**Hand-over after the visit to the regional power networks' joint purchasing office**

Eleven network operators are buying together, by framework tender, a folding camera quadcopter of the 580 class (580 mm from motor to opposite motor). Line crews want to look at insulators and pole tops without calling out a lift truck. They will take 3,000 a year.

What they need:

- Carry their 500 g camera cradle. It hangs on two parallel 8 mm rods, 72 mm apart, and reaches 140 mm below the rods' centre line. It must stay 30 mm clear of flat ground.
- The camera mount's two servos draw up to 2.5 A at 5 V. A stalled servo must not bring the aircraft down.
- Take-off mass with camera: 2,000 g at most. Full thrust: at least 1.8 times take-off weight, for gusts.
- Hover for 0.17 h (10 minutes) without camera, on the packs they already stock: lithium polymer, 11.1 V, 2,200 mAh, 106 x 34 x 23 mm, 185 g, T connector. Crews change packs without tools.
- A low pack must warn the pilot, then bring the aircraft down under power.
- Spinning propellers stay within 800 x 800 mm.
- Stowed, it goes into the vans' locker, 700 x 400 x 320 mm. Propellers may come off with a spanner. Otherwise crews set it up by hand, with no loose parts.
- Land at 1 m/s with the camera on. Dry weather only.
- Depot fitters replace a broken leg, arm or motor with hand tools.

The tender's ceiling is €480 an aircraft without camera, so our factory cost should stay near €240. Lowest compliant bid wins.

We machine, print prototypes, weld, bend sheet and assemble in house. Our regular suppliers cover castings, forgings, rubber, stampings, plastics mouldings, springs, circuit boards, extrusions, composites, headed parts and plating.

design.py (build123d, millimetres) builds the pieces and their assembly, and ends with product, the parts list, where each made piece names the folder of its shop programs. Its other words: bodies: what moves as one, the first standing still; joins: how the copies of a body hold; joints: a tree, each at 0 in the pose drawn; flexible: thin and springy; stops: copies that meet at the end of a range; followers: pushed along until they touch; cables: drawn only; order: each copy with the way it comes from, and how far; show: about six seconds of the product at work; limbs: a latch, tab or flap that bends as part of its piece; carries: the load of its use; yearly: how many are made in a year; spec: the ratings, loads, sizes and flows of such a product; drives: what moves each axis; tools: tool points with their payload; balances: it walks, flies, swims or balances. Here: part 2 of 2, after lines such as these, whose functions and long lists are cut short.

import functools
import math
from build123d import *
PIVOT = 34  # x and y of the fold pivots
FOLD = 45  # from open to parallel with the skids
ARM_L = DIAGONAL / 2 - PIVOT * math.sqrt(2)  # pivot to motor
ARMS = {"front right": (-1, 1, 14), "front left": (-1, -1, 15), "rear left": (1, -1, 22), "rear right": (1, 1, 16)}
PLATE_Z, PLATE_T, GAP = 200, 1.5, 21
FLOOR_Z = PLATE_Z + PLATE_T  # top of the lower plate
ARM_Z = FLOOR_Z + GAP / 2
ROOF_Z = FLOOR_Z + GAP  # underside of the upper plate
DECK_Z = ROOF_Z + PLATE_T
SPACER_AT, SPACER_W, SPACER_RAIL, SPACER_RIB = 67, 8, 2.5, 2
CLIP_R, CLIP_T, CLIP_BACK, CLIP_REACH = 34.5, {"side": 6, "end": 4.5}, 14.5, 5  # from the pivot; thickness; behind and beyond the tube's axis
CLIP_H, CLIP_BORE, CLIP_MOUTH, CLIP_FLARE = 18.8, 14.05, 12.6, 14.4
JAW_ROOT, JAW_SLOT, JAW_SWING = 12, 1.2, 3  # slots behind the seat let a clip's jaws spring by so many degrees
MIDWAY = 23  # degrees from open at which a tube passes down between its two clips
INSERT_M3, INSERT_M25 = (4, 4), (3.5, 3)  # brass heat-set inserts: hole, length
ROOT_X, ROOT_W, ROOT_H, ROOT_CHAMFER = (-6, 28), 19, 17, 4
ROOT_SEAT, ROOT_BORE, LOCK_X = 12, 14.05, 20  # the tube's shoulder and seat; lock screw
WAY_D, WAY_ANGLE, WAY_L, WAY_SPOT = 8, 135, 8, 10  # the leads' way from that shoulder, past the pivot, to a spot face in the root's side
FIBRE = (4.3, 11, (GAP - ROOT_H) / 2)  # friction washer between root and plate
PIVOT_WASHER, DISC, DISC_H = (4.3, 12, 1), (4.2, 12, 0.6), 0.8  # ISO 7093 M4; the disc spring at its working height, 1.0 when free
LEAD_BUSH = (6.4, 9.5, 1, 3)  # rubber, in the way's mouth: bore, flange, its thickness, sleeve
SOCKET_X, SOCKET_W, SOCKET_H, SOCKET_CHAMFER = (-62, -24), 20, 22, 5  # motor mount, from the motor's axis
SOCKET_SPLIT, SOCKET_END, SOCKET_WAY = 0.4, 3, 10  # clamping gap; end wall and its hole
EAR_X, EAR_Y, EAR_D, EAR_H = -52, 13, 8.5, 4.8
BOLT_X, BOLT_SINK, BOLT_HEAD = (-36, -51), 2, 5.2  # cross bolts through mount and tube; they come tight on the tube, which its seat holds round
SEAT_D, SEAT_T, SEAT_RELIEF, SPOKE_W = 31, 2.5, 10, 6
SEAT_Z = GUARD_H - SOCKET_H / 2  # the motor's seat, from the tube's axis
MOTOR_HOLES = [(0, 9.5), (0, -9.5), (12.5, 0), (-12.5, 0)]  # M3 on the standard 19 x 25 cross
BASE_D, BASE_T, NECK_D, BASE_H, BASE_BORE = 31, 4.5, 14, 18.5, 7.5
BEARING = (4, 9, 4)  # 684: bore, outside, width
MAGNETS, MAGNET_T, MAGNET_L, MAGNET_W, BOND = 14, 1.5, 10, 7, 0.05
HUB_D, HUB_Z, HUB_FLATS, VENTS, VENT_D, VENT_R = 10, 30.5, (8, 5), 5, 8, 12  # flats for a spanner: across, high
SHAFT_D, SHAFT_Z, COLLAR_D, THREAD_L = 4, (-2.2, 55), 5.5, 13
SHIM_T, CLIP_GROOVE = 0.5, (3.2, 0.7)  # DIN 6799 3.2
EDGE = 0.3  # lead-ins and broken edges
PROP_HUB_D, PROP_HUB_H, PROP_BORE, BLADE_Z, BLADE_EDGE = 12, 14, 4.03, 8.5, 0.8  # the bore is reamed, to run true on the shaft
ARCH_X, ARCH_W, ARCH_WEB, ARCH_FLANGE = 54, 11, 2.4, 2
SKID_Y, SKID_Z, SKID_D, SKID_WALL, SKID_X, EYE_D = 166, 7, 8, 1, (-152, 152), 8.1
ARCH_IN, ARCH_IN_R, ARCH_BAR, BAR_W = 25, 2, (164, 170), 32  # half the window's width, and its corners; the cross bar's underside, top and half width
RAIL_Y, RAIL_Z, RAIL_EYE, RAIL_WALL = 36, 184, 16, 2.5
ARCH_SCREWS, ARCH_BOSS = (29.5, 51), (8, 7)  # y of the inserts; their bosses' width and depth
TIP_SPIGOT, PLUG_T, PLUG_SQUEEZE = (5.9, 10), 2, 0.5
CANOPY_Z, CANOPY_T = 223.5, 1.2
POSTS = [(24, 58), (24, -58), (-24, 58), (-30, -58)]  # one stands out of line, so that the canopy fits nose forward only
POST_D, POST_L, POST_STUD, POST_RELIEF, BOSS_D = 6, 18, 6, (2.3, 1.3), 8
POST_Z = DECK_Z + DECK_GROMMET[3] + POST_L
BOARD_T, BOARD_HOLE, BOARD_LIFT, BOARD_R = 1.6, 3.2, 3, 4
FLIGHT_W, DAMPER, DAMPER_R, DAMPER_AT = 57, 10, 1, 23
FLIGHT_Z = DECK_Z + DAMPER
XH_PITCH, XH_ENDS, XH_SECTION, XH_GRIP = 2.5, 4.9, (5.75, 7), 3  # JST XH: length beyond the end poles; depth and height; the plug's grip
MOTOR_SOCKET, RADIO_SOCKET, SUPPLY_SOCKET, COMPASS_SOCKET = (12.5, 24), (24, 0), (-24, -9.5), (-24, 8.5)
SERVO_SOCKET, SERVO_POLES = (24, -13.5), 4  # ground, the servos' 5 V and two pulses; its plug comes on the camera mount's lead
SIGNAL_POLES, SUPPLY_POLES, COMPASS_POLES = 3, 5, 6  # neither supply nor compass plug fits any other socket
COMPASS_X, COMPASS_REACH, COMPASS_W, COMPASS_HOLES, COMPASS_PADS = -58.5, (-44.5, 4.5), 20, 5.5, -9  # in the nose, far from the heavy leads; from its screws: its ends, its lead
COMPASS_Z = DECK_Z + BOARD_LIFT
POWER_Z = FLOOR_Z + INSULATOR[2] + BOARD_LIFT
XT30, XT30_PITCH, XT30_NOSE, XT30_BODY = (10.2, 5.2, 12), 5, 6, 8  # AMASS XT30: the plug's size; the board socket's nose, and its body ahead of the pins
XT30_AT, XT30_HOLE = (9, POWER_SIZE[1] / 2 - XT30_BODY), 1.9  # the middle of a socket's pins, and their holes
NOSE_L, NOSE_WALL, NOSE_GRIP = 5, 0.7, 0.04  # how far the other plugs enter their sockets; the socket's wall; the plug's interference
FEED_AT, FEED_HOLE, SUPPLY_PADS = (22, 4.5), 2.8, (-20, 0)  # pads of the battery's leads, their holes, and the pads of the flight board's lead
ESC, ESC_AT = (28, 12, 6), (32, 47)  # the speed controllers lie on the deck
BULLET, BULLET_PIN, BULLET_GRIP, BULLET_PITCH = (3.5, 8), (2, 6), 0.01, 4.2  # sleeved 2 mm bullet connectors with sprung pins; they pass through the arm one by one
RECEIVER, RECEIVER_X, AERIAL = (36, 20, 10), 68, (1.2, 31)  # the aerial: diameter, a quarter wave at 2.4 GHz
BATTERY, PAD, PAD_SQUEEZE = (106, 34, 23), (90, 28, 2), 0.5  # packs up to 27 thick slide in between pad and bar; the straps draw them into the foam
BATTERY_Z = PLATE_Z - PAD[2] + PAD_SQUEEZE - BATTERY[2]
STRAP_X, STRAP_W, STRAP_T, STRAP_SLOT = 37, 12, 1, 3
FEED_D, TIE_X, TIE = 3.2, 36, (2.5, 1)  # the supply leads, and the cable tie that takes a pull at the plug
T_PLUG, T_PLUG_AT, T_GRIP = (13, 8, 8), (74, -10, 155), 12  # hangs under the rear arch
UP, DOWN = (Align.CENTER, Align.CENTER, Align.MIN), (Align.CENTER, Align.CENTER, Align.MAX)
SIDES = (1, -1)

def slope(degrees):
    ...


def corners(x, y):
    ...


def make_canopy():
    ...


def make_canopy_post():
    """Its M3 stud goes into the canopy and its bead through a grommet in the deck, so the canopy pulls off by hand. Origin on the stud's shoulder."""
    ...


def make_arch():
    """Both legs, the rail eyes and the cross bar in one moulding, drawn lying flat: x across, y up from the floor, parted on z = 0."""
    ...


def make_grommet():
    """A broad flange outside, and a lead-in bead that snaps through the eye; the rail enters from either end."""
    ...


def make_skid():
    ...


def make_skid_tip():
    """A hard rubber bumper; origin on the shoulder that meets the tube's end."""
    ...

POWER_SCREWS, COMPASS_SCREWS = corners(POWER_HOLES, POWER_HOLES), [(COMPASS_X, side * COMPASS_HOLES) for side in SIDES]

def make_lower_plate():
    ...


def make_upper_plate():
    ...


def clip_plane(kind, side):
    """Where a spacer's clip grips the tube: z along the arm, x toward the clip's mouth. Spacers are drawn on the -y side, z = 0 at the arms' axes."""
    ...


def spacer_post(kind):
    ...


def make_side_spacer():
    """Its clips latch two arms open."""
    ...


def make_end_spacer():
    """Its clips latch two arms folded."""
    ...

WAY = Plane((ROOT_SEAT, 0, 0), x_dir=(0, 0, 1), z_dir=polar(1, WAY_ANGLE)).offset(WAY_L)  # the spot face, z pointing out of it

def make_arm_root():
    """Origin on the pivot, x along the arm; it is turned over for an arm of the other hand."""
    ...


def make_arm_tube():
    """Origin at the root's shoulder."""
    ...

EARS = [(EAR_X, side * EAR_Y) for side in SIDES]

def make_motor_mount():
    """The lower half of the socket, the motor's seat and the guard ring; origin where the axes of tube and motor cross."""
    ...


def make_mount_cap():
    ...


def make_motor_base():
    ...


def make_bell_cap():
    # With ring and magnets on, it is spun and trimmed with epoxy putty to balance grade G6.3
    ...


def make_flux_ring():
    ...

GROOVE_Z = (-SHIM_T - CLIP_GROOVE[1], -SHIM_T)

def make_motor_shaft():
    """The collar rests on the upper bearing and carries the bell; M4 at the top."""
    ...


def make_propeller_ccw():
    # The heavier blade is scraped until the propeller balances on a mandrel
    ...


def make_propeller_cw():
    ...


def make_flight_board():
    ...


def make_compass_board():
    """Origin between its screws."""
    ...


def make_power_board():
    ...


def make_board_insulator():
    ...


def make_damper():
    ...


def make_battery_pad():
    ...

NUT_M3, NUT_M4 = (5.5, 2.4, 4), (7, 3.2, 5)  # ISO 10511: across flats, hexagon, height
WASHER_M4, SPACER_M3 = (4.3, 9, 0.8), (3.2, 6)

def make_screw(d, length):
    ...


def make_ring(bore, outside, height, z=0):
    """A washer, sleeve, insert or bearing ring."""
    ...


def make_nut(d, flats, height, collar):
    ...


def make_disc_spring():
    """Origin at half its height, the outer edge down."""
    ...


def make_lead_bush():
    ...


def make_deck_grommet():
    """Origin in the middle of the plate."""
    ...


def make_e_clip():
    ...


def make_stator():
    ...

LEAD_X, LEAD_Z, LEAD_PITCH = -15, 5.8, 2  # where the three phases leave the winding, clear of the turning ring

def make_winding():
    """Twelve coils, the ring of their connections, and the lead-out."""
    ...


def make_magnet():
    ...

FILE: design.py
BULLET_MOUTHS = [Plane((ESC[0] / 2 + BULLET[1], k * BULLET_PITCH, ESC[2] / 2), z_dir=(1, 0, 0)).location for k in (-1, 0, 1)]


def make_controller():
    """A sleeved board with three bullet sockets at its +x end; origin under its middle."""
    with BuildPart() as part:
        Box(*ESC, align=UP)
        fillet(part.edges().filter_by(Axis.X), 1)
        with Locations(BULLET_MOUTHS):
            Cylinder(BULLET[0] / 2, BULLET[1], align=DOWN)
            Cylinder(BULLET_PIN[0] / 2, BULLET_PIN[1], align=DOWN, mode=Mode.SUBTRACT)
    return part.part


def make_phase_plug():
    """Origin at its socket's mouth."""
    with BuildPart() as part:
        Cylinder(BULLET[0] / 2, BULLET[1], align=UP)
        Cylinder((BULLET_PIN[0] + BULLET_GRIP) / 2, BULLET_PIN[1], align=DOWN)
    return part.part


def make_skid_plug():
    with BuildPart() as part:
        Cylinder(SKID_D / 2, PLUG_T, align=UP)
        fillet(part.edges().group_by(Axis.Z)[-1], 1)
        Cylinder((SKID_D + PLUG_SQUEEZE) / 2 - SKID_WALL, TIP_SPIGOT[1], align=DOWN)
    return part.part


def keyed_nose(size, oversize):
    """The outline of a plug's nose: two cut corners let it in one way only."""
    with BuildSketch() as nose_plan:
        Rectangle(*(side - 2 * NOSE_WALL + oversize for side in size[:2]))
        chamfer(nose_plan.vertices().group_by(Axis.X)[0], 1)
    return nose_plan.sketch


def make_shroud(size, deep):
    """The half of a polarised connector that takes the other's nose; origin at its mouth, which opens toward +z."""
    with BuildPart() as part:
        Box(*size, align=DOWN)
        extrude(keyed_nose(size, 0), amount=-deep, mode=Mode.SUBTRACT)
    return part.part


def make_nosed(size, deep, grip):
    """The half with the nose; origin at the shroud's mouth."""
    with BuildPart() as part:
        Box(size[0], size[1], grip, align=UP)
        chamfer(part.edges().filter_by(Axis.Z), 0.6)
        extrude(keyed_nose(size, NOSE_GRIP), amount=-deep)
    return part.part


def xh_size(poles):
    return (XH_ENDS + (poles - 1) * XH_PITCH, *XH_SECTION)


def make_battery():
    with BuildPart() as part:
        Box(*BATTERY, align=UP)
        fillet(part.edges(), 2)
    return part.part


def make_receiver():
    with BuildPart() as part:
        Box(*RECEIVER, align=UP)
        fillet(part.edges(), 1)
        with Locations(Plane((RECEIVER[0] / 2 - 3, RECEIVER[1] / 2, RECEIVER[2] / 2), z_dir=(0, 1, 0))):
            Cylinder(AERIAL[0] / 2, AERIAL[1], align=UP)
    return part.part


def make_loop(wide, high, band, thick):
    """A strap or tie drawn tight round so much; origin inside it, at the bottom."""
    with BuildPart() as part:
        with BuildSketch(Plane.YZ):
            with Locations((0, high / 2)):
                RectangleRounded(wide + 2 * thick, high + 2 * thick, thick + 0.1)
                RectangleRounded(wide, high, 0.1, mode=Mode.SUBTRACT)
        extrude(amount=band / 2, both=True)
    return part.part


# ---------------------------------------------------------------- Places
def at(*point):
    return Location(point)


OVER = Rot(180, 0, 0)
ARM_AT = [at(sx * PIVOT, sy * PIVOT, ARM_Z) * Rot(0, 0, math.degrees(math.atan2(sy * slope(FOLD - fold), sx))) for sx, sy, fold in ARMS.values()]
MOUNT_AT = [arm * at(ARM_L, 0, 0) for arm in ARM_AT]
MOTOR_AT = [mount * at(0, 0, SEAT_Z) for mount in MOUNT_AT]
QUARTERS = [(sx, sy) for sx, sy, _ in ARMS.values()]
ROOT_AT = [arm * (OVER if sx == sy else Rot()) for arm, (sx, sy) in zip(ARM_AT, QUARTERS)]  # the leads' way faces the end spacer
SPACER_TURNS = {"side": (0, 180), "end": (-90, 90)}
SPACER_PLACES = {kind: [at(0, 0, ARM_Z) * Rot(0, 0, turn) for turn in turns] for kind, turns in SPACER_TURNS.items()}
# The ends of the spacers' posts, z pointing out of them: of each spacer two on top, then two below
POST_ENDS = [place * at(side * spacer_post(kind), -SPACER_AT, 0) * flip * at(0, 0, GAP / 2) for kind, places in SPACER_PLACES.items() for place in places for flip in (Rot(), OVER) for side in SIDES]
ARCH_AT = [Location(Plane((side * ARCH_X, 0, 0), x_dir=(0, side, 0), z_dir=(side, 0, 0))) for side in (-1, 1)]
ARCH_TOPS = [(sx * ARCH_X, side * y) for sx in (-1, 1) for y in ARCH_SCREWS for side in SIDES]
ESC_PLACES = [at(sx * ESC_AT[0], sy * ESC_AT[1], DECK_Z) * Rot(0, 0, 90 - 90 * sx) for sx, sy in QUARTERS]
# Connectors stand at their shrouds' mouths
XT30_PLACES = [Location(Plane((sx * XT30_AT[0], sy * (XT30_AT[1] + XT30_BODY), POWER_Z + BOARD_T + XT30[1] / 2), x_dir=(sy, 0, 0), z_dir=(0, -sy, 0))) for sx, sy in QUARTERS]
XH_Z = FLIGHT_Z + BOARD_T + XH_SECTION[1]
SIGNAL_PLACES = [at(sx * MOTOR_SOCKET[0], sy * MOTOR_SOCKET[1], XH_Z) for sx, sy in QUARTERS] + [at(*RADIO_SOCKET, XH_Z) * Rot(0, 0, 90)]
SUPPLY_PLACE, COMPASS_PLACE, SERVO_PLACE = (at(*socket, XH_Z) * Rot(0, 0, 90) for socket in (SUPPLY_SOCKET, COMPASS_SOCKET, SERVO_SOCKET))
# The boards' screws: place, the underside of the plate, the underside of the board
BOARD_SCREWS = [(p, PLATE_Z, POWER_Z) for p in POWER_SCREWS] + [(p, ROOF_Z, COMPASS_Z) for p in COMPASS_SCREWS]
T_PLACE = Location(Plane(T_PLUG_AT, x_dir=(0, 0, 1), z_dir=(0, 1, 0)))  # the battery's half, its mouth toward +y
PROP_TOP = HUB_Z + PROP_HUB_H

if __name__ == "__main__":
    m3x6, insert_m3, insert_m25 = make_screw(3, 6), make_ring(3, *INSERT_M3, -INSERT_M3[1]), make_ring(2.5, *INSERT_M25, -INSERT_M25[1])
    nut_m3, nut_m4, e_clip, magnet = make_nut(3, *NUT_M3), make_nut(4, *NUT_M4), make_e_clip(), make_magnet()
    side_spacer, end_spacer, arch, grommet, skid, tip, plug = make_side_spacer(), make_end_spacer(), make_arch(), make_grommet(), make_skid(), make_skid_tip(), make_skid_plug()
    root, tube, mount, cap, controller, bullet = make_arm_root(), make_arm_tube(), make_motor_mount(), make_mount_cap(), make_controller(), make_phase_plug()
    base, stator, winding, bell, flux, shaft = make_motor_base(), make_stator(), make_winding(), make_bell_cap(), make_flux_ring(), make_motor_shaft()
    ccw, cw, post, damper, disc, bush = make_propeller_ccw(), make_propeller_cw(), make_canopy_post(), make_damper(), make_disc_spring(), make_lead_bush()
    strap = make_loop(BATTERY[1], FLOOR_Z - BATTERY_Z, STRAP_W, STRAP_T)
    xt_socket, xt_plug, deck_grommet = make_nosed(XT30, XT30_NOSE, XT30_BODY + XT30_HOLE), make_shroud(XT30, XT30_NOSE), make_deck_grommet()
    xh_socket = {poles: make_shroud(xh_size(poles), NOSE_L) for poles in (SIGNAL_POLES, SUPPLY_POLES, COMPASS_POLES)}
    xh_plug = {poles: make_nosed(xh_size(poles), NOSE_L, XH_GRIP) for poles in xh_socket}
    assembly = Compound(children=[
        at(0, 0, PLATE_Z) * make_lower_plate(),  # Lower plate-1
        at(0, 0, ROOF_Z) * make_upper_plate(),  # Upper plate-1
        *[place * side_spacer for place in SPACER_PLACES["side"]],  # Side spacer
        *[place * end_spacer for place in SPACER_PLACES["end"]],  # End spacer
        *[end * insert_m3 for end in POST_ENDS],  # Spacer insert
        *[end * at(0, 0, PLATE_T) * m3x6 for end in POST_ENDS],  # Spacer screw
        *[place * arch for place in ARCH_AT],  # Landing arch
        *[at(x, y, PLATE_Z) * insert_m3 for x, y in ARCH_TOPS],  # Arch insert
        *[at(x, y, FLOOR_Z) * m3x6 for x, y in ARCH_TOPS],  # Arch screw
        *[place * at(side * RAIL_Y, RAIL_Z, 0) * grommet for place in ARCH_AT for side in SIDES],  # Rail grommet
        *[at(SKID_X[0], side * SKID_Y, SKID_Z) * skid for side in SIDES],  # Skid
        *[at(SKID_X[0], side * SKID_Y, SKID_Z) * tip for side in SIDES],  # Skid tip
        *[at(SKID_X[1], side * SKID_Y, SKID_Z) * Rot(0, 90, 0) * plug for side in SIDES],  # Skid plug
        at(0, 0, CANOPY_Z) * make_canopy(),  # Canopy-1
        *[at(x, y, POST_Z) * OVER * insert_m3 for x, y in POSTS],  # Canopy insert
        *[at(x, y, POST_Z) * OVER * post for x, y in POSTS],  # Canopy post
        *[at(x, y, ROOF_Z + PLATE_T / 2) * deck_grommet for x, y in POSTS],  # Canopy grommet
        *[place * root for place in ROOT_AT],  # Arm root
        *[place * at(ROOT_SEAT, 0, 0) * tube for place in ROOT_AT],  # Arm tube
        *[place * at(LOCK_X, -ROOT_W / 2, 0) * Rot(90, 0, 0) * make_screw(2.5, 4) for place in ROOT_AT],  # Tube lock screw
        *[place * WAY.location * bush for place in ROOT_AT],  # Lead bush
        *[arm * flip * at(0, 0, ROOT_H / 2) * make_ring(*FIBRE) for arm in ARM_AT for flip in (Rot(), OVER)],  # Friction washer
        *[at(sx * PIVOT, sy * PIVOT, PLATE_Z) * OVER * make_screw(4, 35) for sx, sy in QUARTERS],  # Pivot screw
        *[at(sx * PIVOT, sy * PIVOT, DECK_Z) * make_ring(*PIVOT_WASHER) for sx, sy in QUARTERS],  # Pivot washer
        *[at(sx * PIVOT, sy * PIVOT, DECK_Z + PIVOT_WASHER[2] + DISC_H / 2) * disc for sx, sy in QUARTERS],  # Disc spring
        *[at(sx * PIVOT, sy * PIVOT, DECK_Z + PIVOT_WASHER[2] + DISC_H) * nut_m4 for sx, sy in QUARTERS],  # Pivot nut
        *[place * controller for place in ESC_PLACES],  # Speed controller
        *[place * mouth * bullet for place in ESC_PLACES for mouth in BULLET_MOUTHS],  # Phase plug
        *[place * mount for place in MOUNT_AT],  # Motor mount
        *[place * cap for place in MOUNT_AT],  # Mount cap
        *[place * at(x, 0, SOCKET_H / 2) * insert_m25 for place in MOUNT_AT for x in BOLT_X],  # Cap insert
        *[place * at(x, 0, BOLT_SINK - SOCKET_H / 2) * OVER * make_screw(2.5, 20) for place in MOUNT_AT for x in BOLT_X],  # Cross bolt
        *[place * at(x, y, -SOCKET_SPLIT / 2 - EAR_H) * OVER * insert_m25 for place in MOUNT_AT for x, y in EARS],  # Ear insert
        *[place * at(x, y, SOCKET_SPLIT / 2 + EAR_H) * make_screw(2.5, 10) for place in MOUNT_AT for x, y in EARS],  # Ear screw
        *[place * base for place in MOTOR_AT],  # Motor base
        *[place * at(x, y, -SEAT_T) * OVER * m3x6 for place in MOTOR_AT for x, y in MOTOR_HOLES],  # Motor screw
        *[place * stator for place in MOTOR_AT],  # Stator core
        *[place * winding for place in MOTOR_AT],  # Stator winding
        *[place * at(0, 0, z) * make_ring(6, *BEARING[1:]) for place in MOTOR_AT for z in (0, BASE_H - BEARING[2])],  # Bearing outer ring
        *[place * at(0, 0, z) * make_ring(BEARING[0], 5.6, BEARING[2]) for place in MOTOR_AT for z in (0, BASE_H - BEARING[2])],  # Bearing inner ring
        *[place * shaft for place in MOTOR_AT],  # Motor shaft
        *[place * bell for place in MOTOR_AT],  # Bell cap
        *[place * flux for place in MOTOR_AT],  # Flux ring
        *[place * Rot(0, 0, 360 * k / MAGNETS) * magnet for place in MOTOR_AT for k in range(MAGNETS)],  # Magnet
        *[place * at(0, 0, -SHIM_T) * make_ring(4.05, COLLAR_D, SHIM_T) for place in MOTOR_AT],  # Shaft shim
        *[place * at(0, 0, GROOVE_Z[0]) * e_clip for place in MOTOR_AT],  # Shaft clip
        *[place * at(0, 0, HUB_Z) * ccw for place in MOTOR_AT[0::2]],  # Propeller CCW
        *[place * at(0, 0, HUB_Z) * cw for place in MOTOR_AT[1::2]],  # Propeller CW
        *[place * at(0, 0, PROP_TOP) * make_ring(*WASHER_M4) for place in MOTOR_AT],  # Propeller washer
        *[place * at(0, 0, PROP_TOP + WASHER_M4[2]) * nut_m4 for place in MOTOR_AT],  # Propeller nut
        at(0, 0, POWER_Z) * make_power_board(),  # Power board-1
        at(0, 0, FLOOR_Z) * make_board_insulator(),  # Board insulator-1
        at(COMPASS_X, 0, COMPASS_Z) * make_compass_board(),  # Compass board-1
        *[at(*p, z - BOARD_LIFT) * make_ring(*SPACER_M3, BOARD_LIFT) for p, _, z in BOARD_SCREWS],  # Board spacer
        *[at(*p, z) * OVER * make_screw(3, 12) for p, z, _ in BOARD_SCREWS],  # Board screw
        *[at(*p, z + BOARD_T) * nut_m3 for p, _, z in BOARD_SCREWS],  # Board nut
        *[place * xt_socket for place in XT30_PLACES],  # Power socket
        *[place * xt_plug for place in XT30_PLACES],  # Power plug
        at(0, 0, FLIGHT_Z) * make_flight_board(),  # Flight board-1
        *[at(x, y, DECK_Z) * damper for x, y in corners(DAMPER_AT, DAMPER_AT)],  # Damper
        *[place * xh_socket[SIGNAL_POLES] for place in SIGNAL_PLACES],  # Signal socket
        *[place * xh_plug[SIGNAL_POLES] for place in SIGNAL_PLACES],  # Signal plug
        SUPPLY_PLACE * xh_socket[SUPPLY_POLES],  # Supply socket-1
        SUPPLY_PLACE * xh_plug[SUPPLY_POLES],  # Supply plug-1
        COMPASS_PLACE * xh_socket[COMPASS_POLES],  # Compass socket-1
        COMPASS_PLACE * xh_plug[COMPASS_POLES],  # Compass plug-1
        SERVO_PLACE * make_shroud(xh_size(SERVO_POLES), NOSE_L),  # Servo socket-1
        at(RECEIVER_X, 0, DECK_Z) * make_receiver(),  # Receiver-1
        at(0, 0, PLATE_Z - PAD[2]) * make_battery_pad(),  # Battery pad-1
        at(0, 0, BATTERY_Z) * make_battery(),  # Battery-1
        *[at(side * STRAP_X, 0, BATTERY_Z) * strap for side in SIDES],  # Battery strap
        at(TIE_X, 0, POWER_Z) * make_loop(2 * FEED_D, BOARD_T + FEED_D, *TIE),  # Lead tie-1
        T_PLACE * make_shroud(T_PLUG, NOSE_L),  # Battery socket-1
        T_PLACE * make_nosed(T_PLUG, NOSE_L, T_GRIP),  # Battery plug-1
    ])


# ---------------------------------------------------------------- Product
def spot(place, *point):
    return [round(v, 2) for v in (place * at(*point)).position]


def way(place, *direction):
    return [round(v, 3) for v in ((place * at(*direction)).position - place.position).normalized()]


def copies(name, count, group=0):
    """The copies of a piece on one arm, arch or spacer, which has so many of them."""
    return [f"{name}-{group * count + k + 1}" for k in range(count)]


def put(names, direction=None, travel=20):
    step = {"put": [names] if isinstance(names, str) else names}
    return step | {"from": list(direction), "travel": travel} if direction else step


def lead(d, colour, *points):
    """A cable through (body, place, point, direction)."""
    return {"d": d, "finish": f"{colour} rubber", "through": [[body, spot(place, *p), way(place, *t)] for body, place, p, t in points]}


def strand(k, stations, sx=1, sy=1):
    """Points on the frame for the lead that lies k steps beside (point, direction, step), mirrored into a quarter."""
    mirrored = lambda v: (sx * v[0], sy * v[1], v[2])
    return [("frame", HERE, mirrored([a + k * b for a, b in zip(p, step)]), mirrored(t)) for p, t, step in stations]


def ribbon(d, colours, *stations):
    """Leads side by side, each to one pole of an XH plug."""
    return [lead(d, colour, *strand(k - (len(colours) - 1) / 2, [(p, t, (0, XH_PITCH, 0)) for p, t in stations])) for k, colour in enumerate(colours)]


ABOVE, BELOW, AFT, FORE, HERE = (0, 0, 1), (0, 0, -1), (1, 0, 0), (-1, 0, 0), Location()
PHASE_D, POWER_D, SIGNAL_D = 1.8, 2, 1.2
PLUG_TOP, POWER_TOP, ESC_Z, ESC_END = XH_Z + XH_GRIP, POWER_Z + BOARD_T, DECK_Z + ESC[2] / 2, ESC_AT[0] - ESC[0] / 2
# The phases slide through a window in the deck, and their loop above it has 25 mm to give; the fold takes 5
PHASE_WAY = [((41, 11, ROOF_Z), (1, 0, 3), (0, LEAD_PITCH, 0)), ((53, 14, 235), (3, 1, 0), (-0.5, LEAD_PITCH, 0)), ((74, 32, 232), (0, 1, -0.2), (-3, 0, 0)),
             ((ESC_AT[0] + ESC[0] / 2 + 2 * BULLET[1], ESC_AT[1], ESC_Z), FORE, (0, -BULLET_PITCH, 0))]
POWER_WAY = [((ESC_END, ESC_AT[1] - 2, ESC_Z), FORE, (0, 2, 0)), ((9, 45.5, 218.5), BELOW, (-1.5, 1, 0)),
             ((XT30_AT[0], XT30_AT[1] + XT30_BODY + XT30[2], POWER_TOP + XT30[1] / 2), (0, -1, 0), (-XT30_PITCH / 2, 0, 0))]
SIGNAL_WAY = [((ESC_END, ESC_AT[1] + 3.5, ESC_Z), FORE, (0, 0.7, 0)), ((12, 51, 221), (0, 1, -3), (-0.5, 0.5, 0)), ((13, 57, 211), BELOW, (-0.7, 0, 0)), ((15, 50, 205), (0, -1, 0), (-0.7, 0, 0)),
              ((15.5, 38, 218), ABOVE, (-0.7, 0, 0)), ((14, 37, PLUG_TOP), ABOVE, (-0.7, 0, 0)), ((13, 30.5, 252), (0, -1, 0), (-1.5, 0, 0)), ((*MOTOR_SOCKET, PLUG_TOP), BELOW, (-XH_PITCH, 0, 0))]
ON_ARM = {"Arm root": 1, "Arm tube": 1, "Tube lock screw": 1, "Lead bush": 1, "Friction washer": 2, "Motor mount": 1, "Mount cap": 1, "Cap insert": 2,
          "Cross bolt": 2, "Ear insert": 2, "Ear screw": 2, "Motor base": 1, "Motor screw": 4, "Stator core": 1, "Stator winding": 1, "Bearing outer ring": 2}
ON_ROTOR = {"Motor shaft": 1, "Bell cap": 1, "Flux ring": 1, "Magnet": MAGNETS, "Bearing inner ring": 2, "Shaft shim": 1, "Shaft clip": 1, "Propeller washer": 1, "Propeller nut": 1}
PROPELLERS = ["Propeller CCW-1", "Propeller CW-1", "Propeller CCW-2", "Propeller CW-2"]
OPEN = {f"{name} fold": -fold for name, (_, _, fold) in ARMS.items()}  # the rotors clear each other only with all arms latched open
SPACERS = copies("Side spacer", 2) + copies("End spacer", 2)
bodies, joints, joins, stops, drives, limbs, followers, cables, fit_arms = {"frame": ["Lower plate-1"]}, [], [], [], [], [], [], [], []

for i, (name, (sx, sy, fold)) in enumerate(ARMS.items()):
    arm, rotor, n = f"{name} arm", f"{name} rotor", i + 1
    own = lambda piece: copies(piece, (ON_ARM | ON_ROTOR)[piece], i)
    inward, pivot, fold_axis = way(ARM_AT[i], *FORE), spot(ARM_AT[i], 0, 0, 0), [0, 0, -sx * sy]
    bodies[arm] = [copy for piece in ON_ARM for copy in own(piece)]
    bodies[rotor] = [copy for piece in ON_ROTOR for copy in own(piece)] + [PROPELLERS[i]]
    # The pivot's friction holds an arm at any angle; a hand pushes it home into the clip at either end
    joints += [{"name": f"{name} fold", "type": "hinge", "on": "frame", "moves": arm, "at": pivot, "axis": fold_axis, "range": [-fold, FOLD - fold], "holds_by": [own("Friction washer")[0], "Upper plate-1"]},
               {"name": rotor, "type": "hinge", "on": arm, "moves": rotor, "at": spot(MOTOR_AT[i], 0, 0, 0), "axis": [0, 0, -sx * sy], "after": OPEN}]
    # 750 rpm/V gives 0.0127 N m/A: 10 A lasting, 15 A peak; 8325 rpm unloaded at 11.1 V
    drives.append({"joint": rotor, "by": [f"Stator core-{n}", f"Flux ring-{n}"], "rated": 0.13, "peak": 0.19, "speed": 8325 * 6})
    for kind, holder, angle in (("side", f"Side spacer-{1 + (sy > 0)}", -fold), ("end", f"End spacer-{1 + (sx > 0)}", FOLD - fold)):
        stops.append({"joint": f"{name} fold", "at": angle, "between": [f"Arm tube-{n}", holder]})
        place = SPACER_PLACES[kind][(sy if kind == "side" else sx) > 0]
        clip = clip_plane(kind, 1 if (place.inverse() * ARM_AT[i]).position.X > 0 else -1)
        start = JAW_SLOT / 2 - JAW_ROOT + (CLIP_T[kind] / 2 if kind == "side" else 0)  # ahead of the slots' ends
        reach = [clip.from_local_coords((u, 0, w)) for u in (start, CLIP_REACH + 0.5) for w in (-CLIP_T[kind] / 2, CLIP_T[kind] / 2)]
        for up, jaw in ((1, "upper"), (-1, "lower")):  # the jaws spring apart as the tube passes their barbs
            heights = sorted((up * (CLIP_MOUTH / 2 - EDGE), up * GAP / 2))
            limb = f"{name} {kind} {jaw} jaw"
            limbs.append({"name": limb, "of": holder, "box": [[f(p.X for p in reach), f(p.Y for p in reach), z] for f, z in zip((min, max), heights)],
                          "at": spot(place, *(clip.from_local_coords((-JAW_ROOT, 0, 0)) + Vector(0, 0, up * (CLIP_BORE + CLIP_H) / 4))), "axis": way(place, *clip.x_dir.cross(Vector(0, 0, up))), "range": [0, JAW_SWING]})
            followers.append({"joint": limb, "between": [limb, f"Arm tube-{n}"], "toward": -1})
    # Mount and cap have no join: their four screws close them on the tube
    joins += [[f"Arm tube-{n}", f"Arm root-{n}", "glue"], [f"Stator core-{n}", f"Motor base-{n}", "glue"], [f"Flux ring-{n}", f"Bell cap-{n}", "glue"],
              [f"Motor shaft-{n}", f"Bell cap-{n}", "press"], [f"Shaft clip-{n}", f"Motor shaft-{n}", "snap"], [f"Power socket-{n}", "Power board-1", "solder"],
              [f"Speed controller-{n}", "Upper plate-1", "glue"],  # heat-conducting tape
              [f"Canopy post-{n}", f"Canopy grommet-{n}", "snap"], [f"Canopy grommet-{n}", "Upper plate-1", "snap"],
              *[[copy, f"Speed controller-{n}", "press"] for copy in copies("Phase plug", len(BULLET_MOUTHS), i)],
              [f"Power plug-{n}", f"Power socket-{n}", "press"]]  # every plug is held by its sprung contacts and pulls off by hand
    for piece, holder, how in (("Cap insert", "Mount cap", "press"), ("Ear insert", "Motor mount", "press"),  # every insert is knurled and melted in with a hot tip
                               ("Bearing outer ring", "Motor base", "press"),  # with retaining compound, against its shoulder
                               ("Bearing inner ring", "Motor shaft", "press"),  # a push fit on the ground shaft, between collar and clip
                               ("Lead bush", "Arm root", "press"), ("Friction washer", "Arm root", "glue"), ("Magnet", "Flux ring", "glue")):
        joins += [[copy, f"{holder}-{n}", how] for copy in own(piece)]
    lower, upper = zip(own("Bearing outer ring"), own("Bearing inner ring"))
    fit_arms += [
        {"group": f"bell {n}", "steps": [put(own("Bell cap")), put(own("Motor shaft"), BELOW, 40), put(own("Flux ring"), BELOW, 30), put(own("Magnet"), BELOW, 30)]},
        # The shaft is pushed through the upper bearing while a sleeve, standing up through the empty lower seat, backs its inner ring. The lower bearing follows under a
        # punch that bears on both its rings, with the shaft's tip on the anvil and a fork behind the base's flange: no force passes through the balls.
        {"group": f"motor {n}", "steps": [put(own("Motor base")), put(list(upper), ABOVE), put(own("Stator core") + own("Stator winding"), ABOVE), put(f"@bell {n}", ABOVE, 30),
                                          put(list(lower), BELOW), put(own("Shaft shim"), BELOW), put(own("Shaft clip"), inward)]},
        {"group": f"mount {n}", "steps": [put(own("Motor mount")), put(own("Ear insert"), BELOW)]},
        {"group": f"cap {n}", "steps": [put(own("Mount cap")), put(own("Cap insert"), ABOVE)]},
        {"group": f"arm {n}", "steps": [put(own("Arm tube")), put(own("Arm root"), inward, 30), put(own("Tube lock screw"), way(ROOT_AT[i], 0, -1, 0)), put(own("Lead bush"), way(ROOT_AT[i], *WAY.z_dir)),
                                        put(own("Friction washer")[0], ABOVE), put(own("Friction washer")[1], BELOW),
                                        put(f"@mount {n}", BELOW), put(f"@cap {n}", ABOVE), put(own("Cross bolt"), BELOW, 30), put(own("Ear screw"), ABOVE),
                                        put(f"@motor {n}", ABOVE), put(own("Motor screw"), BELOW)]},  # its leads are drawn through the finished arm as it goes on
        put(f"@arm {n}", ABOVE, 40) | {"turn": {"at": pivot, "axis": fold_axis, "angle": MIDWAY - fold}}]

    # Three phases pass the cross bolts, run down the tube and leave the root one above another; two are swapped at the controller to reverse the motor
    lead_z, flip = SEAT_Z + LEAD_Z, -sx * sy
    for k, colour, y, z, level in ((-1, "red", -3.4, lead_z, 0), (0, "black", 2.8, 1.6, 1), (1, "black", 3.6, lead_z, -1)):
        high = flip * level * LEAD_PITCH
        cables.append(lead(PHASE_D, colour, *[(arm, MOUNT_AT[i], p, FORE) for p in ((LEAD_X, k * LEAD_PITCH, lead_z), (SOCKET_X[1] + 2, k * LEAD_PITCH, lead_z), (BOLT_X[0] + 2, y, z), (SOCKET_X[0], y, z))],
                           (arm, ROOT_AT[i], (ROOT_SEAT + WAY_D / 2, 0, high), FORE), *[(arm, ROOT_AT[i] * WAY.location, (high, 0, s), ABOVE) for s in (WAY_D / 2 - WAY_L, LEAD_BUSH[2])],
                           *strand(level, PHASE_WAY, sx, sy)))
    # Supply and signal stay on the frame; the signal's spare length hangs in the side bay
    cables += [lead(POWER_D, colour, *strand(side * flip, POWER_WAY, sx, sy)) for side, colour in ((1, "red"), (-1, "black"))]
    cables += [lead(SIGNAL_D, colour, *strand(-side * sx, SIGNAL_WAY, sx, sy)) for side, colour in ((1, "orange"), (-1, "brown"))]

x, y = SUPPLY_SOCKET  # 5 V, ground, the battery's voltage divided by eleven, ground and the servos' 5 V, up through the hatch
cables += ribbon(SIGNAL_D, ("red", "black", "yellow", "black", "blue"), ((*SUPPLY_PADS, POWER_TOP), ABOVE), ((-19, -4, ROOF_Z), (0, -1, 3)), ((-26, -7, 229), (-3, -1, 0)),
                 ((x - 12, y, 240), ABOVE), ((x - 5, y, PLUG_TOP + 5), AFT), ((x, y, PLUG_TOP), BELOW))
x, y = COMPASS_SOCKET  # ground, clock, data, 3.3 V and the two lamps
cables += ribbon(SIGNAL_D, ("black", "green", "white", "red", "orange", "yellow"), ((COMPASS_X + COMPASS_PADS, 0, COMPASS_Z + BOARD_T), ABOVE), ((x - 14, y - 1, 256), AFT), ((x, y, PLUG_TOP), BELOW))
x, y = RADIO_SOCKET  # ground, 5 V and the channels' pulses
cables += ribbon(SIGNAL_D, ("black", "red", "orange"), ((RECEIVER_X - 12, y, DECK_Z + RECEIVER[2]), ABOVE), ((x + 12, y, 255), FORE), ((x, y, PLUG_TOP), BELOW))
on_frame = lambda *points: [("frame", HERE, p, t) for p, t in points]
tx, ty, tz = T_PLUG_AT
for side, colour in ((1, "red"), (-1, "black")):  # 14 AWG: power board to plug, and socket to battery
    s, r = 2.5 * side, FEED_D / 2
    cables.append(lead(FEED_D, colour, *on_frame(((FEED_AT[0], side * FEED_AT[1], POWER_TOP + r), AFT), ((TIE_X, side * r, POWER_TOP + r), AFT),
                                                 ((SPACER_AT + 4, 7.5 + s, 208), AFT), ((84, 9 + s, 195), BELOW), ((tx + 4, 16 + s, tz + 14), (-0.3, 0, -1)), ((tx, ty + T_GRIP, tz - s), (0, -1, 0)))))
    cables.append(lead(FEED_D, colour, *on_frame(((tx, ty - T_PLUG[2], tz - s), (0, -1, 0)), ((tx + 2, -35 - s, 171), ABOVE), ((tx + 3, -21, 185 + s), (0, 1, 0)), ((BATTERY[0] / 2 + 10, -7, 185 + s), FORE), ((BATTERY[0] / 2, -7, 185 + s), FORE))))

for k, holder in enumerate(SPACERS):
    joins += [[copy, holder, "press"] for copy in copies("Spacer insert", 4, k)]
for k in range(2):  # the straps close by hook and loop
    joins += [[copy, f"Landing arch-{k + 1}", "press"] for copy in copies("Arch insert", 4, k)] + [[copy, f"Landing arch-{k + 1}", "snap"] for copy in copies("Rail grommet", 2, k)]
    joins += [[f"Skid-{k + 1}", holder, "glue"] for holder in copies("Landing arch", 2) + [f"Skid tip-{k + 1}"]] + [[f"Skid plug-{k + 1}", f"Skid-{k + 1}", "press"], [f"Battery strap-{k + 1}", "Battery-1", "tie"], [f"Battery strap-{k + 1}", "Lower plate-1", "tie"]]
XH_SOCKETS, XH_PLUGS = (copies(f"Signal {half}", len(SIGNAL_PLACES)) + [f"Supply {half}-1", f"Compass {half}-1"] for half in ("socket", "plug"))
for socket, xh in zip(XH_SOCKETS, XH_PLUGS):
    joins += [[socket, "Flight board-1", "solder"], [xh, socket, "press"]]
joins += [[copy, "Canopy-1", "press"] for copy in copies("Canopy insert", 4)] + [["Battery plug-1", "Battery socket-1", "press"], ["Lead tie-1", "Power board-1", "tie"], ["Servo socket-1", "Flight board-1", "solder"]]
joins += [["Receiver-1", "Upper plate-1", "glue"], ["Battery pad-1", "Lower plate-1", "glue"],  # double-sided tape
          *[[copy, holder, "glue"] for copy in copies("Damper", 4) for holder in ("Upper plate-1", "Flight board-1")]]

spacer_screws = [copies("Spacer screw", 4, k) for k in range(4)]
board_screws, board_spacers, board_nuts = (copies(f"Board {piece}", len(BOARD_SCREWS)) for piece in ("screw", "spacer", "nut"))
order = [put("Lower plate-1"), put(board_screws[:4], BELOW), put("Board insulator-1", ABOVE), put(board_spacers[:4], ABOVE),
         {"group": "power board", "steps": [put("Power board-1"), put(copies("Power socket", 4), ABOVE), {"put": ["Lead tie-1"], "in_place": "tied"}]},
         put("@power board", ABOVE), put(board_nuts[:4], ABOVE)]
for k, side in enumerate((-1, 1)):
    order += [{"group": f"arch {k + 1}", "steps": [put(f"Landing arch-{k + 1}"), put(copies("Arch insert", 4, k), ABOVE), put(copies("Rail grommet", 2, k), (side, 0, 0), 30)]},
              put(f"@arch {k + 1}", BELOW), put(copies("Arch screw", 4, k), ABOVE)]
order += [put(copies("Skid", 2), AFT, 230), put(copies("Skid tip", 2), FORE), put(copies("Skid plug", 2), AFT)]
for k, holder in enumerate(SPACERS):
    inserts = copies("Spacer insert", 4, k)
    order += [{"group": f"spacer {k + 1}", "steps": [put(holder), put(inserts[:2], ABOVE), put(inserts[2:], BELOW)]}, put(f"@spacer {k + 1}", ABOVE), put(spacer_screws[k][2:], BELOW)]
order += [put(copies("Pivot screw", 4), BELOW, 40), *fit_arms,  # the screws stand on the fixture, and pilot the arms and the deck
          {"group": "deck", "steps": [put("Upper plate-1"), put(copies("Canopy grommet", 4), ABOVE), put(board_screws[4:], BELOW), put(board_spacers[4:], ABOVE), put("Compass board-1", ABOVE), put(board_nuts[4:], ABOVE)]},
          put("@deck", ABOVE, 30), put([screw for four in spacer_screws for screw in four[:2]], ABOVE), *[put(copies(piece, 4), ABOVE) for piece in ("Pivot washer", "Disc spring", "Pivot nut", "Speed controller")]]
for k, (sx, sy) in enumerate(QUARTERS):
    order += [put(f"Power plug-{k + 1}", (0, sy, 0), 50), put(copies("Phase plug", len(BULLET_MOUTHS), k), (sx, 0, 0), 10)]
order += [{"group": "flight board", "steps": [put("Flight board-1"), put(XH_SOCKETS + ["Servo socket-1"], ABOVE), put(copies("Damper", 4), BELOW)]},
          put("@flight board", ABOVE), put("Receiver-1", ABOVE), put(XH_PLUGS, ABOVE),
          {"group": "canopy", "steps": [put("Canopy-1"), put(copies("Canopy insert", 4), BELOW, 30), put(copies("Canopy post", 4), BELOW, 30)]},
          put("@canopy", ABOVE, 40),
          put("Battery pad-1", BELOW, 10), put("Battery-1", AFT, 130), {"put": copies("Battery strap", 2), "in_place": "tied"}, put("Battery plug-1", BELOW), put("Battery socket-1", (0, -1, 0), 10),
          put(PROPELLERS, ABOVE, 30), put(copies("Propeller washer", 4), ABOVE), put(copies("Propeller nut", 4), ABOVE)]


def made(folder, material, finish, *threads):
    return {"folder": folder, "material": material, "finish": finish} | ({"threads": list(threads)} if threads else {})


def bought(name, material, finish, grams, *threads):
    return {"bought": name, "material": material, "finish": finish, "grams": grams} | ({"threads": list(threads)} if threads else {})


def thread(male, d, start, end):
    return {"male": male, "d": d, "pitch": {2.5: 0.45, 3: 0.5, 4: 0.7}[d], "from": list(start), "to": list(end)}


def screw(size):
    return {"bought": f"ISO7380 {size}", "finish": "blackened steel"}  # each goes in with thread locker


CARBON = "phenolic laminate"
BLACK, GLOSS, ANODISED = "#202022 plastic", "#18181a paint", "black anodised"
PAYLOAD, THRUST = 0.5, 9.8  # kg; N from each rotor at 15 A and 5800 rpm
STATOR = "wound stator 35 x 8, 12 teeth, 750 rpm/V, 15 A"
product = {
    "name": "Folding carbon quadcopter, 580 class",
    "yearly": 3000,
    "pieces": {
        "Lower plate": made("lower_plate", CARBON, BLACK),
        "Upper plate": made("upper_plate", CARBON, BLACK),
        "Side spacer": made("side_spacer", "PA6-GF30", BLACK),
        "End spacer": made("end_spacer", "PA6-GF30", BLACK),
        "Landing arch": made("landing_arch", "ABS", BLACK),
        "Rail grommet": made("rail_grommet", "rubber EPDM", "#34363a rubber"),
        "Skid": made("skid", CARBON, BLACK),
        "Skid tip": made("skid_tip", "rubber EPDM", "#202022 rubber"),
        "Canopy": made("canopy", "ABS", "#2c2c30 plastic"),
        "Arm root": made("arm_root", "aluminium 6061-T6", ANODISED),
        "Arm tube": made("arm_tube", CARBON, "#28282a plastic"),
        "Motor mount": made("motor_mount", "PA6-GF30", BLACK),
        "Mount cap": made("mount_cap", "PA6-GF30", BLACK),
        "Motor base": made("motor_base", "aluminium 6061-T6", ANODISED),
        "Bell cap": made("bell_cap", "aluminium 6061-T6", ANODISED),
        "Flux ring": made("flux_ring", "mild steel S235", GLOSS),
        "Motor shaft": made("motor_shaft", "stainless steel 420", "stainless steel"),
        "Propeller CCW": made("propeller_ccw", "PA6-GF30", "#34383a plastic"),
        "Propeller CW": made("propeller_cw", "PA6-GF30", "#34383a plastic"),
        "Power board": made("power_board", "FR4", "black plastic"),
        "Flight board": made("flight_board", "FR4", "green plastic"),
        "Compass board": made("compass_board", "FR4", "black plastic"),
        "Board insulator": made("board_insulator", "PET", BLACK),
        "Damper": made("damper", "foam", "dark grey rubber"),  # open-cell polyurethane
        "Battery pad": made("battery_pad", "foam", "black rubber"),
        "Canopy post": made("canopy_post", "aluminium 6061-T6", ANODISED, thread(True, 3, (0, 0, -POST_RELIEF[1]), (0, 0, -POST_STUD))),
        **{name: screw("M3x6") for name in ("Spacer screw", "Motor screw")},
        "Arch screw": {"bought": "ISO7380 M3x6 with nylon patch", "finish": "blackened steel"},  # locks dry (DIN 267-28): a liquid would craze the arch round its inserts
        "Pivot screw": {"bought": "ISO7380 M4x35", "finish": "blackened steel"},
        "Board screw": screw("M3x12"),
        "Tube lock screw": screw("M2.5x4"),
        "Ear screw": screw("M2.5x10"),
        "Cross bolt": screw("M2.5x20"),
        **{name: {"bought": "INSERT M3x4"} for name in ("Spacer insert", "Arch insert", "Canopy insert")},
        **{name: {"bought": "INSERT M2.5x3"} for name in ("Cap insert", "Ear insert")},
        "Board nut": {"bought": "ISO10511 M3"},
        **{name: {"bought": "BEARING 684"} for name in ("Bearing outer ring", "Bearing inner ring")},
        "Friction washer": bought("phenolic fabric washer 4.3 x 11 x 2", "phenolic laminate", "black plastic", 0.2),
        "Disc spring": bought("disc spring DIN 2093, 12 x 4.2 x 0.6, 1.0 high, 405 N at 0.2", "spring steel 51CrV4", "blackened steel", 0.47) | {"flexible": True},
        "Pivot washer": bought("large or penny washer ISO7093 M4, 12 x 1, zinc steel", "mild steel", "zinc steel", 0.77),
        "Shaft clip": {"bought": "DIN6799 3.2"},
        "Propeller washer": {"bought": "ISO7089 M4"},
        **{name: {"bought": "ISO10511 M4"} for name in ("Propeller nut", "Pivot nut")},
        "Shaft shim": bought("shim washer 4 x 5.5 x 0.5", "brass", "brass", 0.05),
        "Canopy grommet": bought("rubber grommet for a 6 mm hole, 6 x 4, 1.5 mm panel", "rubber", "black rubber", 0.23) | {"flexible": True},
        "Lead bush": bought("rubber cable bush for an 8 mm hole, bore 6.4", "rubber", "black rubber", 0.13),
        "Board spacer": bought("round spacer M3 x 3, bore 3.2, outside 6, nylon", "pa6", "black plastic", 0.07),
        "Skid plug": bought("rubber end plug for round tube 8 x 1", "rubber", "black rubber", 0.4),
        "Stator core": bought(STATOR, "silicon steel", "dark grey paint", 25),
        "Stator winding": bought(STATOR, "copper", "copper", 17),
        "Magnet": bought("arc magnet N45SH, 10 x 7 x 1.5", "neodymium", "nickel", 0.77),
        "Speed controller": bought("multirotor brushless speed controller 20 A, 2 to 4 cells, no low-voltage cut-off, sleeved 28 x 12 x 6, with leads and 2 mm sockets", "circuit board", "black plastic", 10),
        "Phase plug": bought("2 mm gold bullet plug 25 A, sleeved", "brass", "black plastic", 0.4),
        "Power socket": bought("XT30PW-F right-angle board socket, 30 A peak", "nylon and brass", "red plastic", 1.3),
        "Power plug": bought("XT30U-M cable plug, 30 A peak", "nylon and brass", "red plastic", 1),
        **{f"{name} {half}": bought(f"JST XH {kind} {half}, {poles} poles, 3 A", "nylon and brass", "white plastic", poles / 10)
           for name, poles in (("Signal", SIGNAL_POLES), ("Supply", SUPPLY_POLES), ("Compass", COMPASS_POLES)) for kind, half in (("board", "socket"), ("cable", "plug"))},
        "Servo socket": bought(f"JST XH board socket, {SERVO_POLES} poles, 3 A", "nylon and brass", "white plastic", SERVO_POLES / 10),
        "Receiver": bought("radio receiver 2.4 GHz, 8 channels on one signal, 5 V 50 mA, on foam tape", "ABS", "dark grey plastic", 9),
        "Battery": bought("lithium polymer battery 3S 11.1 V 2200 mAh 30C, with balance lead", "lithium polymer", "#26282e plastic", 185),
        "Battery strap": bought("hook-and-loop strap 12 x 200", "fabric", "black fabric", 2),
        "Lead tie": bought("cable tie 2.5 x 100, nylon, 80 N", "pa6", "black plastic", 0.1) | {"flexible": True},
        "Battery socket": bought("T connector socket 60 A, on the battery's leads", "nylon and brass", "#b02a1e plastic", 2),
        "Battery plug": bought("T connector plug 60 A with sleeve, on the supply leads", "nylon and brass", "#e0cc30 plastic", 2.5),
    },
    "bodies": bodies,
    "joins": joins,
    "joints": joints,
    "stops": stops,
    "limbs": limbs,
    "followers": followers,
    "drives": drives,
    "tools": [{"on": "Landing arch-1", "at": [0, 0, ARCH_BAR[0]], "payload_kg": PAYLOAD}],  # it hangs under both arches, on rails through the four grommets
    "carries": [{"on": copies("Landing arch", 2), "newtons": 2 * 9.81 * PAYLOAD}],  # at full thrust, 2 g
    "balances": True,  # it flies
    # Rails: 11.1 V from the battery, 60 A peak, through the T connector (the only hard stop) and 14 AWG to the power board;
    #   from there 15 A peak through a 20 A fuse, an XT30 and 18 AWG to each 20 A speed controller, and three plugged phases to its motor;
    #   through a 1 A fuse to a 5 V 1 A regulator for the flight board and the receiver alone, 0.2 A; 3.3 V 0.1 A on the flight board, for the compass board too;
    #   through a 3 A fuse to a second 5 V regulator, 3 A, for a camera mount's two servos: if they stall or short, the craft should fly on, which is to be tested.
    # Signals: pulse and ground from the flight board to each speed controller, which stops its motor only when the pulses end; one pulse lead from the receiver; two pulses to the camera mount's servos;
    #   the battery's voltage, divided on the power board. Gyroscopes, accelerometers, barometer and the USB socket are on the flight board; compass and lamps in the nose.
    # The flight board guards the cells against running flat: at 3.5 V a cell it flashes the yellow lamp and sounds the buzzer, and at 3.3 V it brings the craft down under power.
    # As on all such craft the pack has no protection board and no main fuse, which would stop all four motors: its leads and the power board are kept off the conducting plates,
    #   and it is charged off the craft on a balancing charger.
    "cables": cables,
    "order": order,
    "show": [{"move": {f"{name} fold": FOLD - fold for name, (_, _, fold) in ARMS.items()}, "seconds": 1},
             {"move": OPEN, "seconds": 1.5},
             {"move": {f"{name} rotor": 2160 for name in ARMS}, "seconds": 3.5, "steady": True}],
    "spec": {"grams": 1060 + 185, "volts": 11.1, "watts": 125, "run_hours": 0.17,
             "loads": [{"on": copy, "newtons": THRUST, "way": list(ABOVE), "at": spot(place, 0, 0, PROP_TOP)} for copy, place in zip(PROPELLERS, MOTOR_AT)]},
}
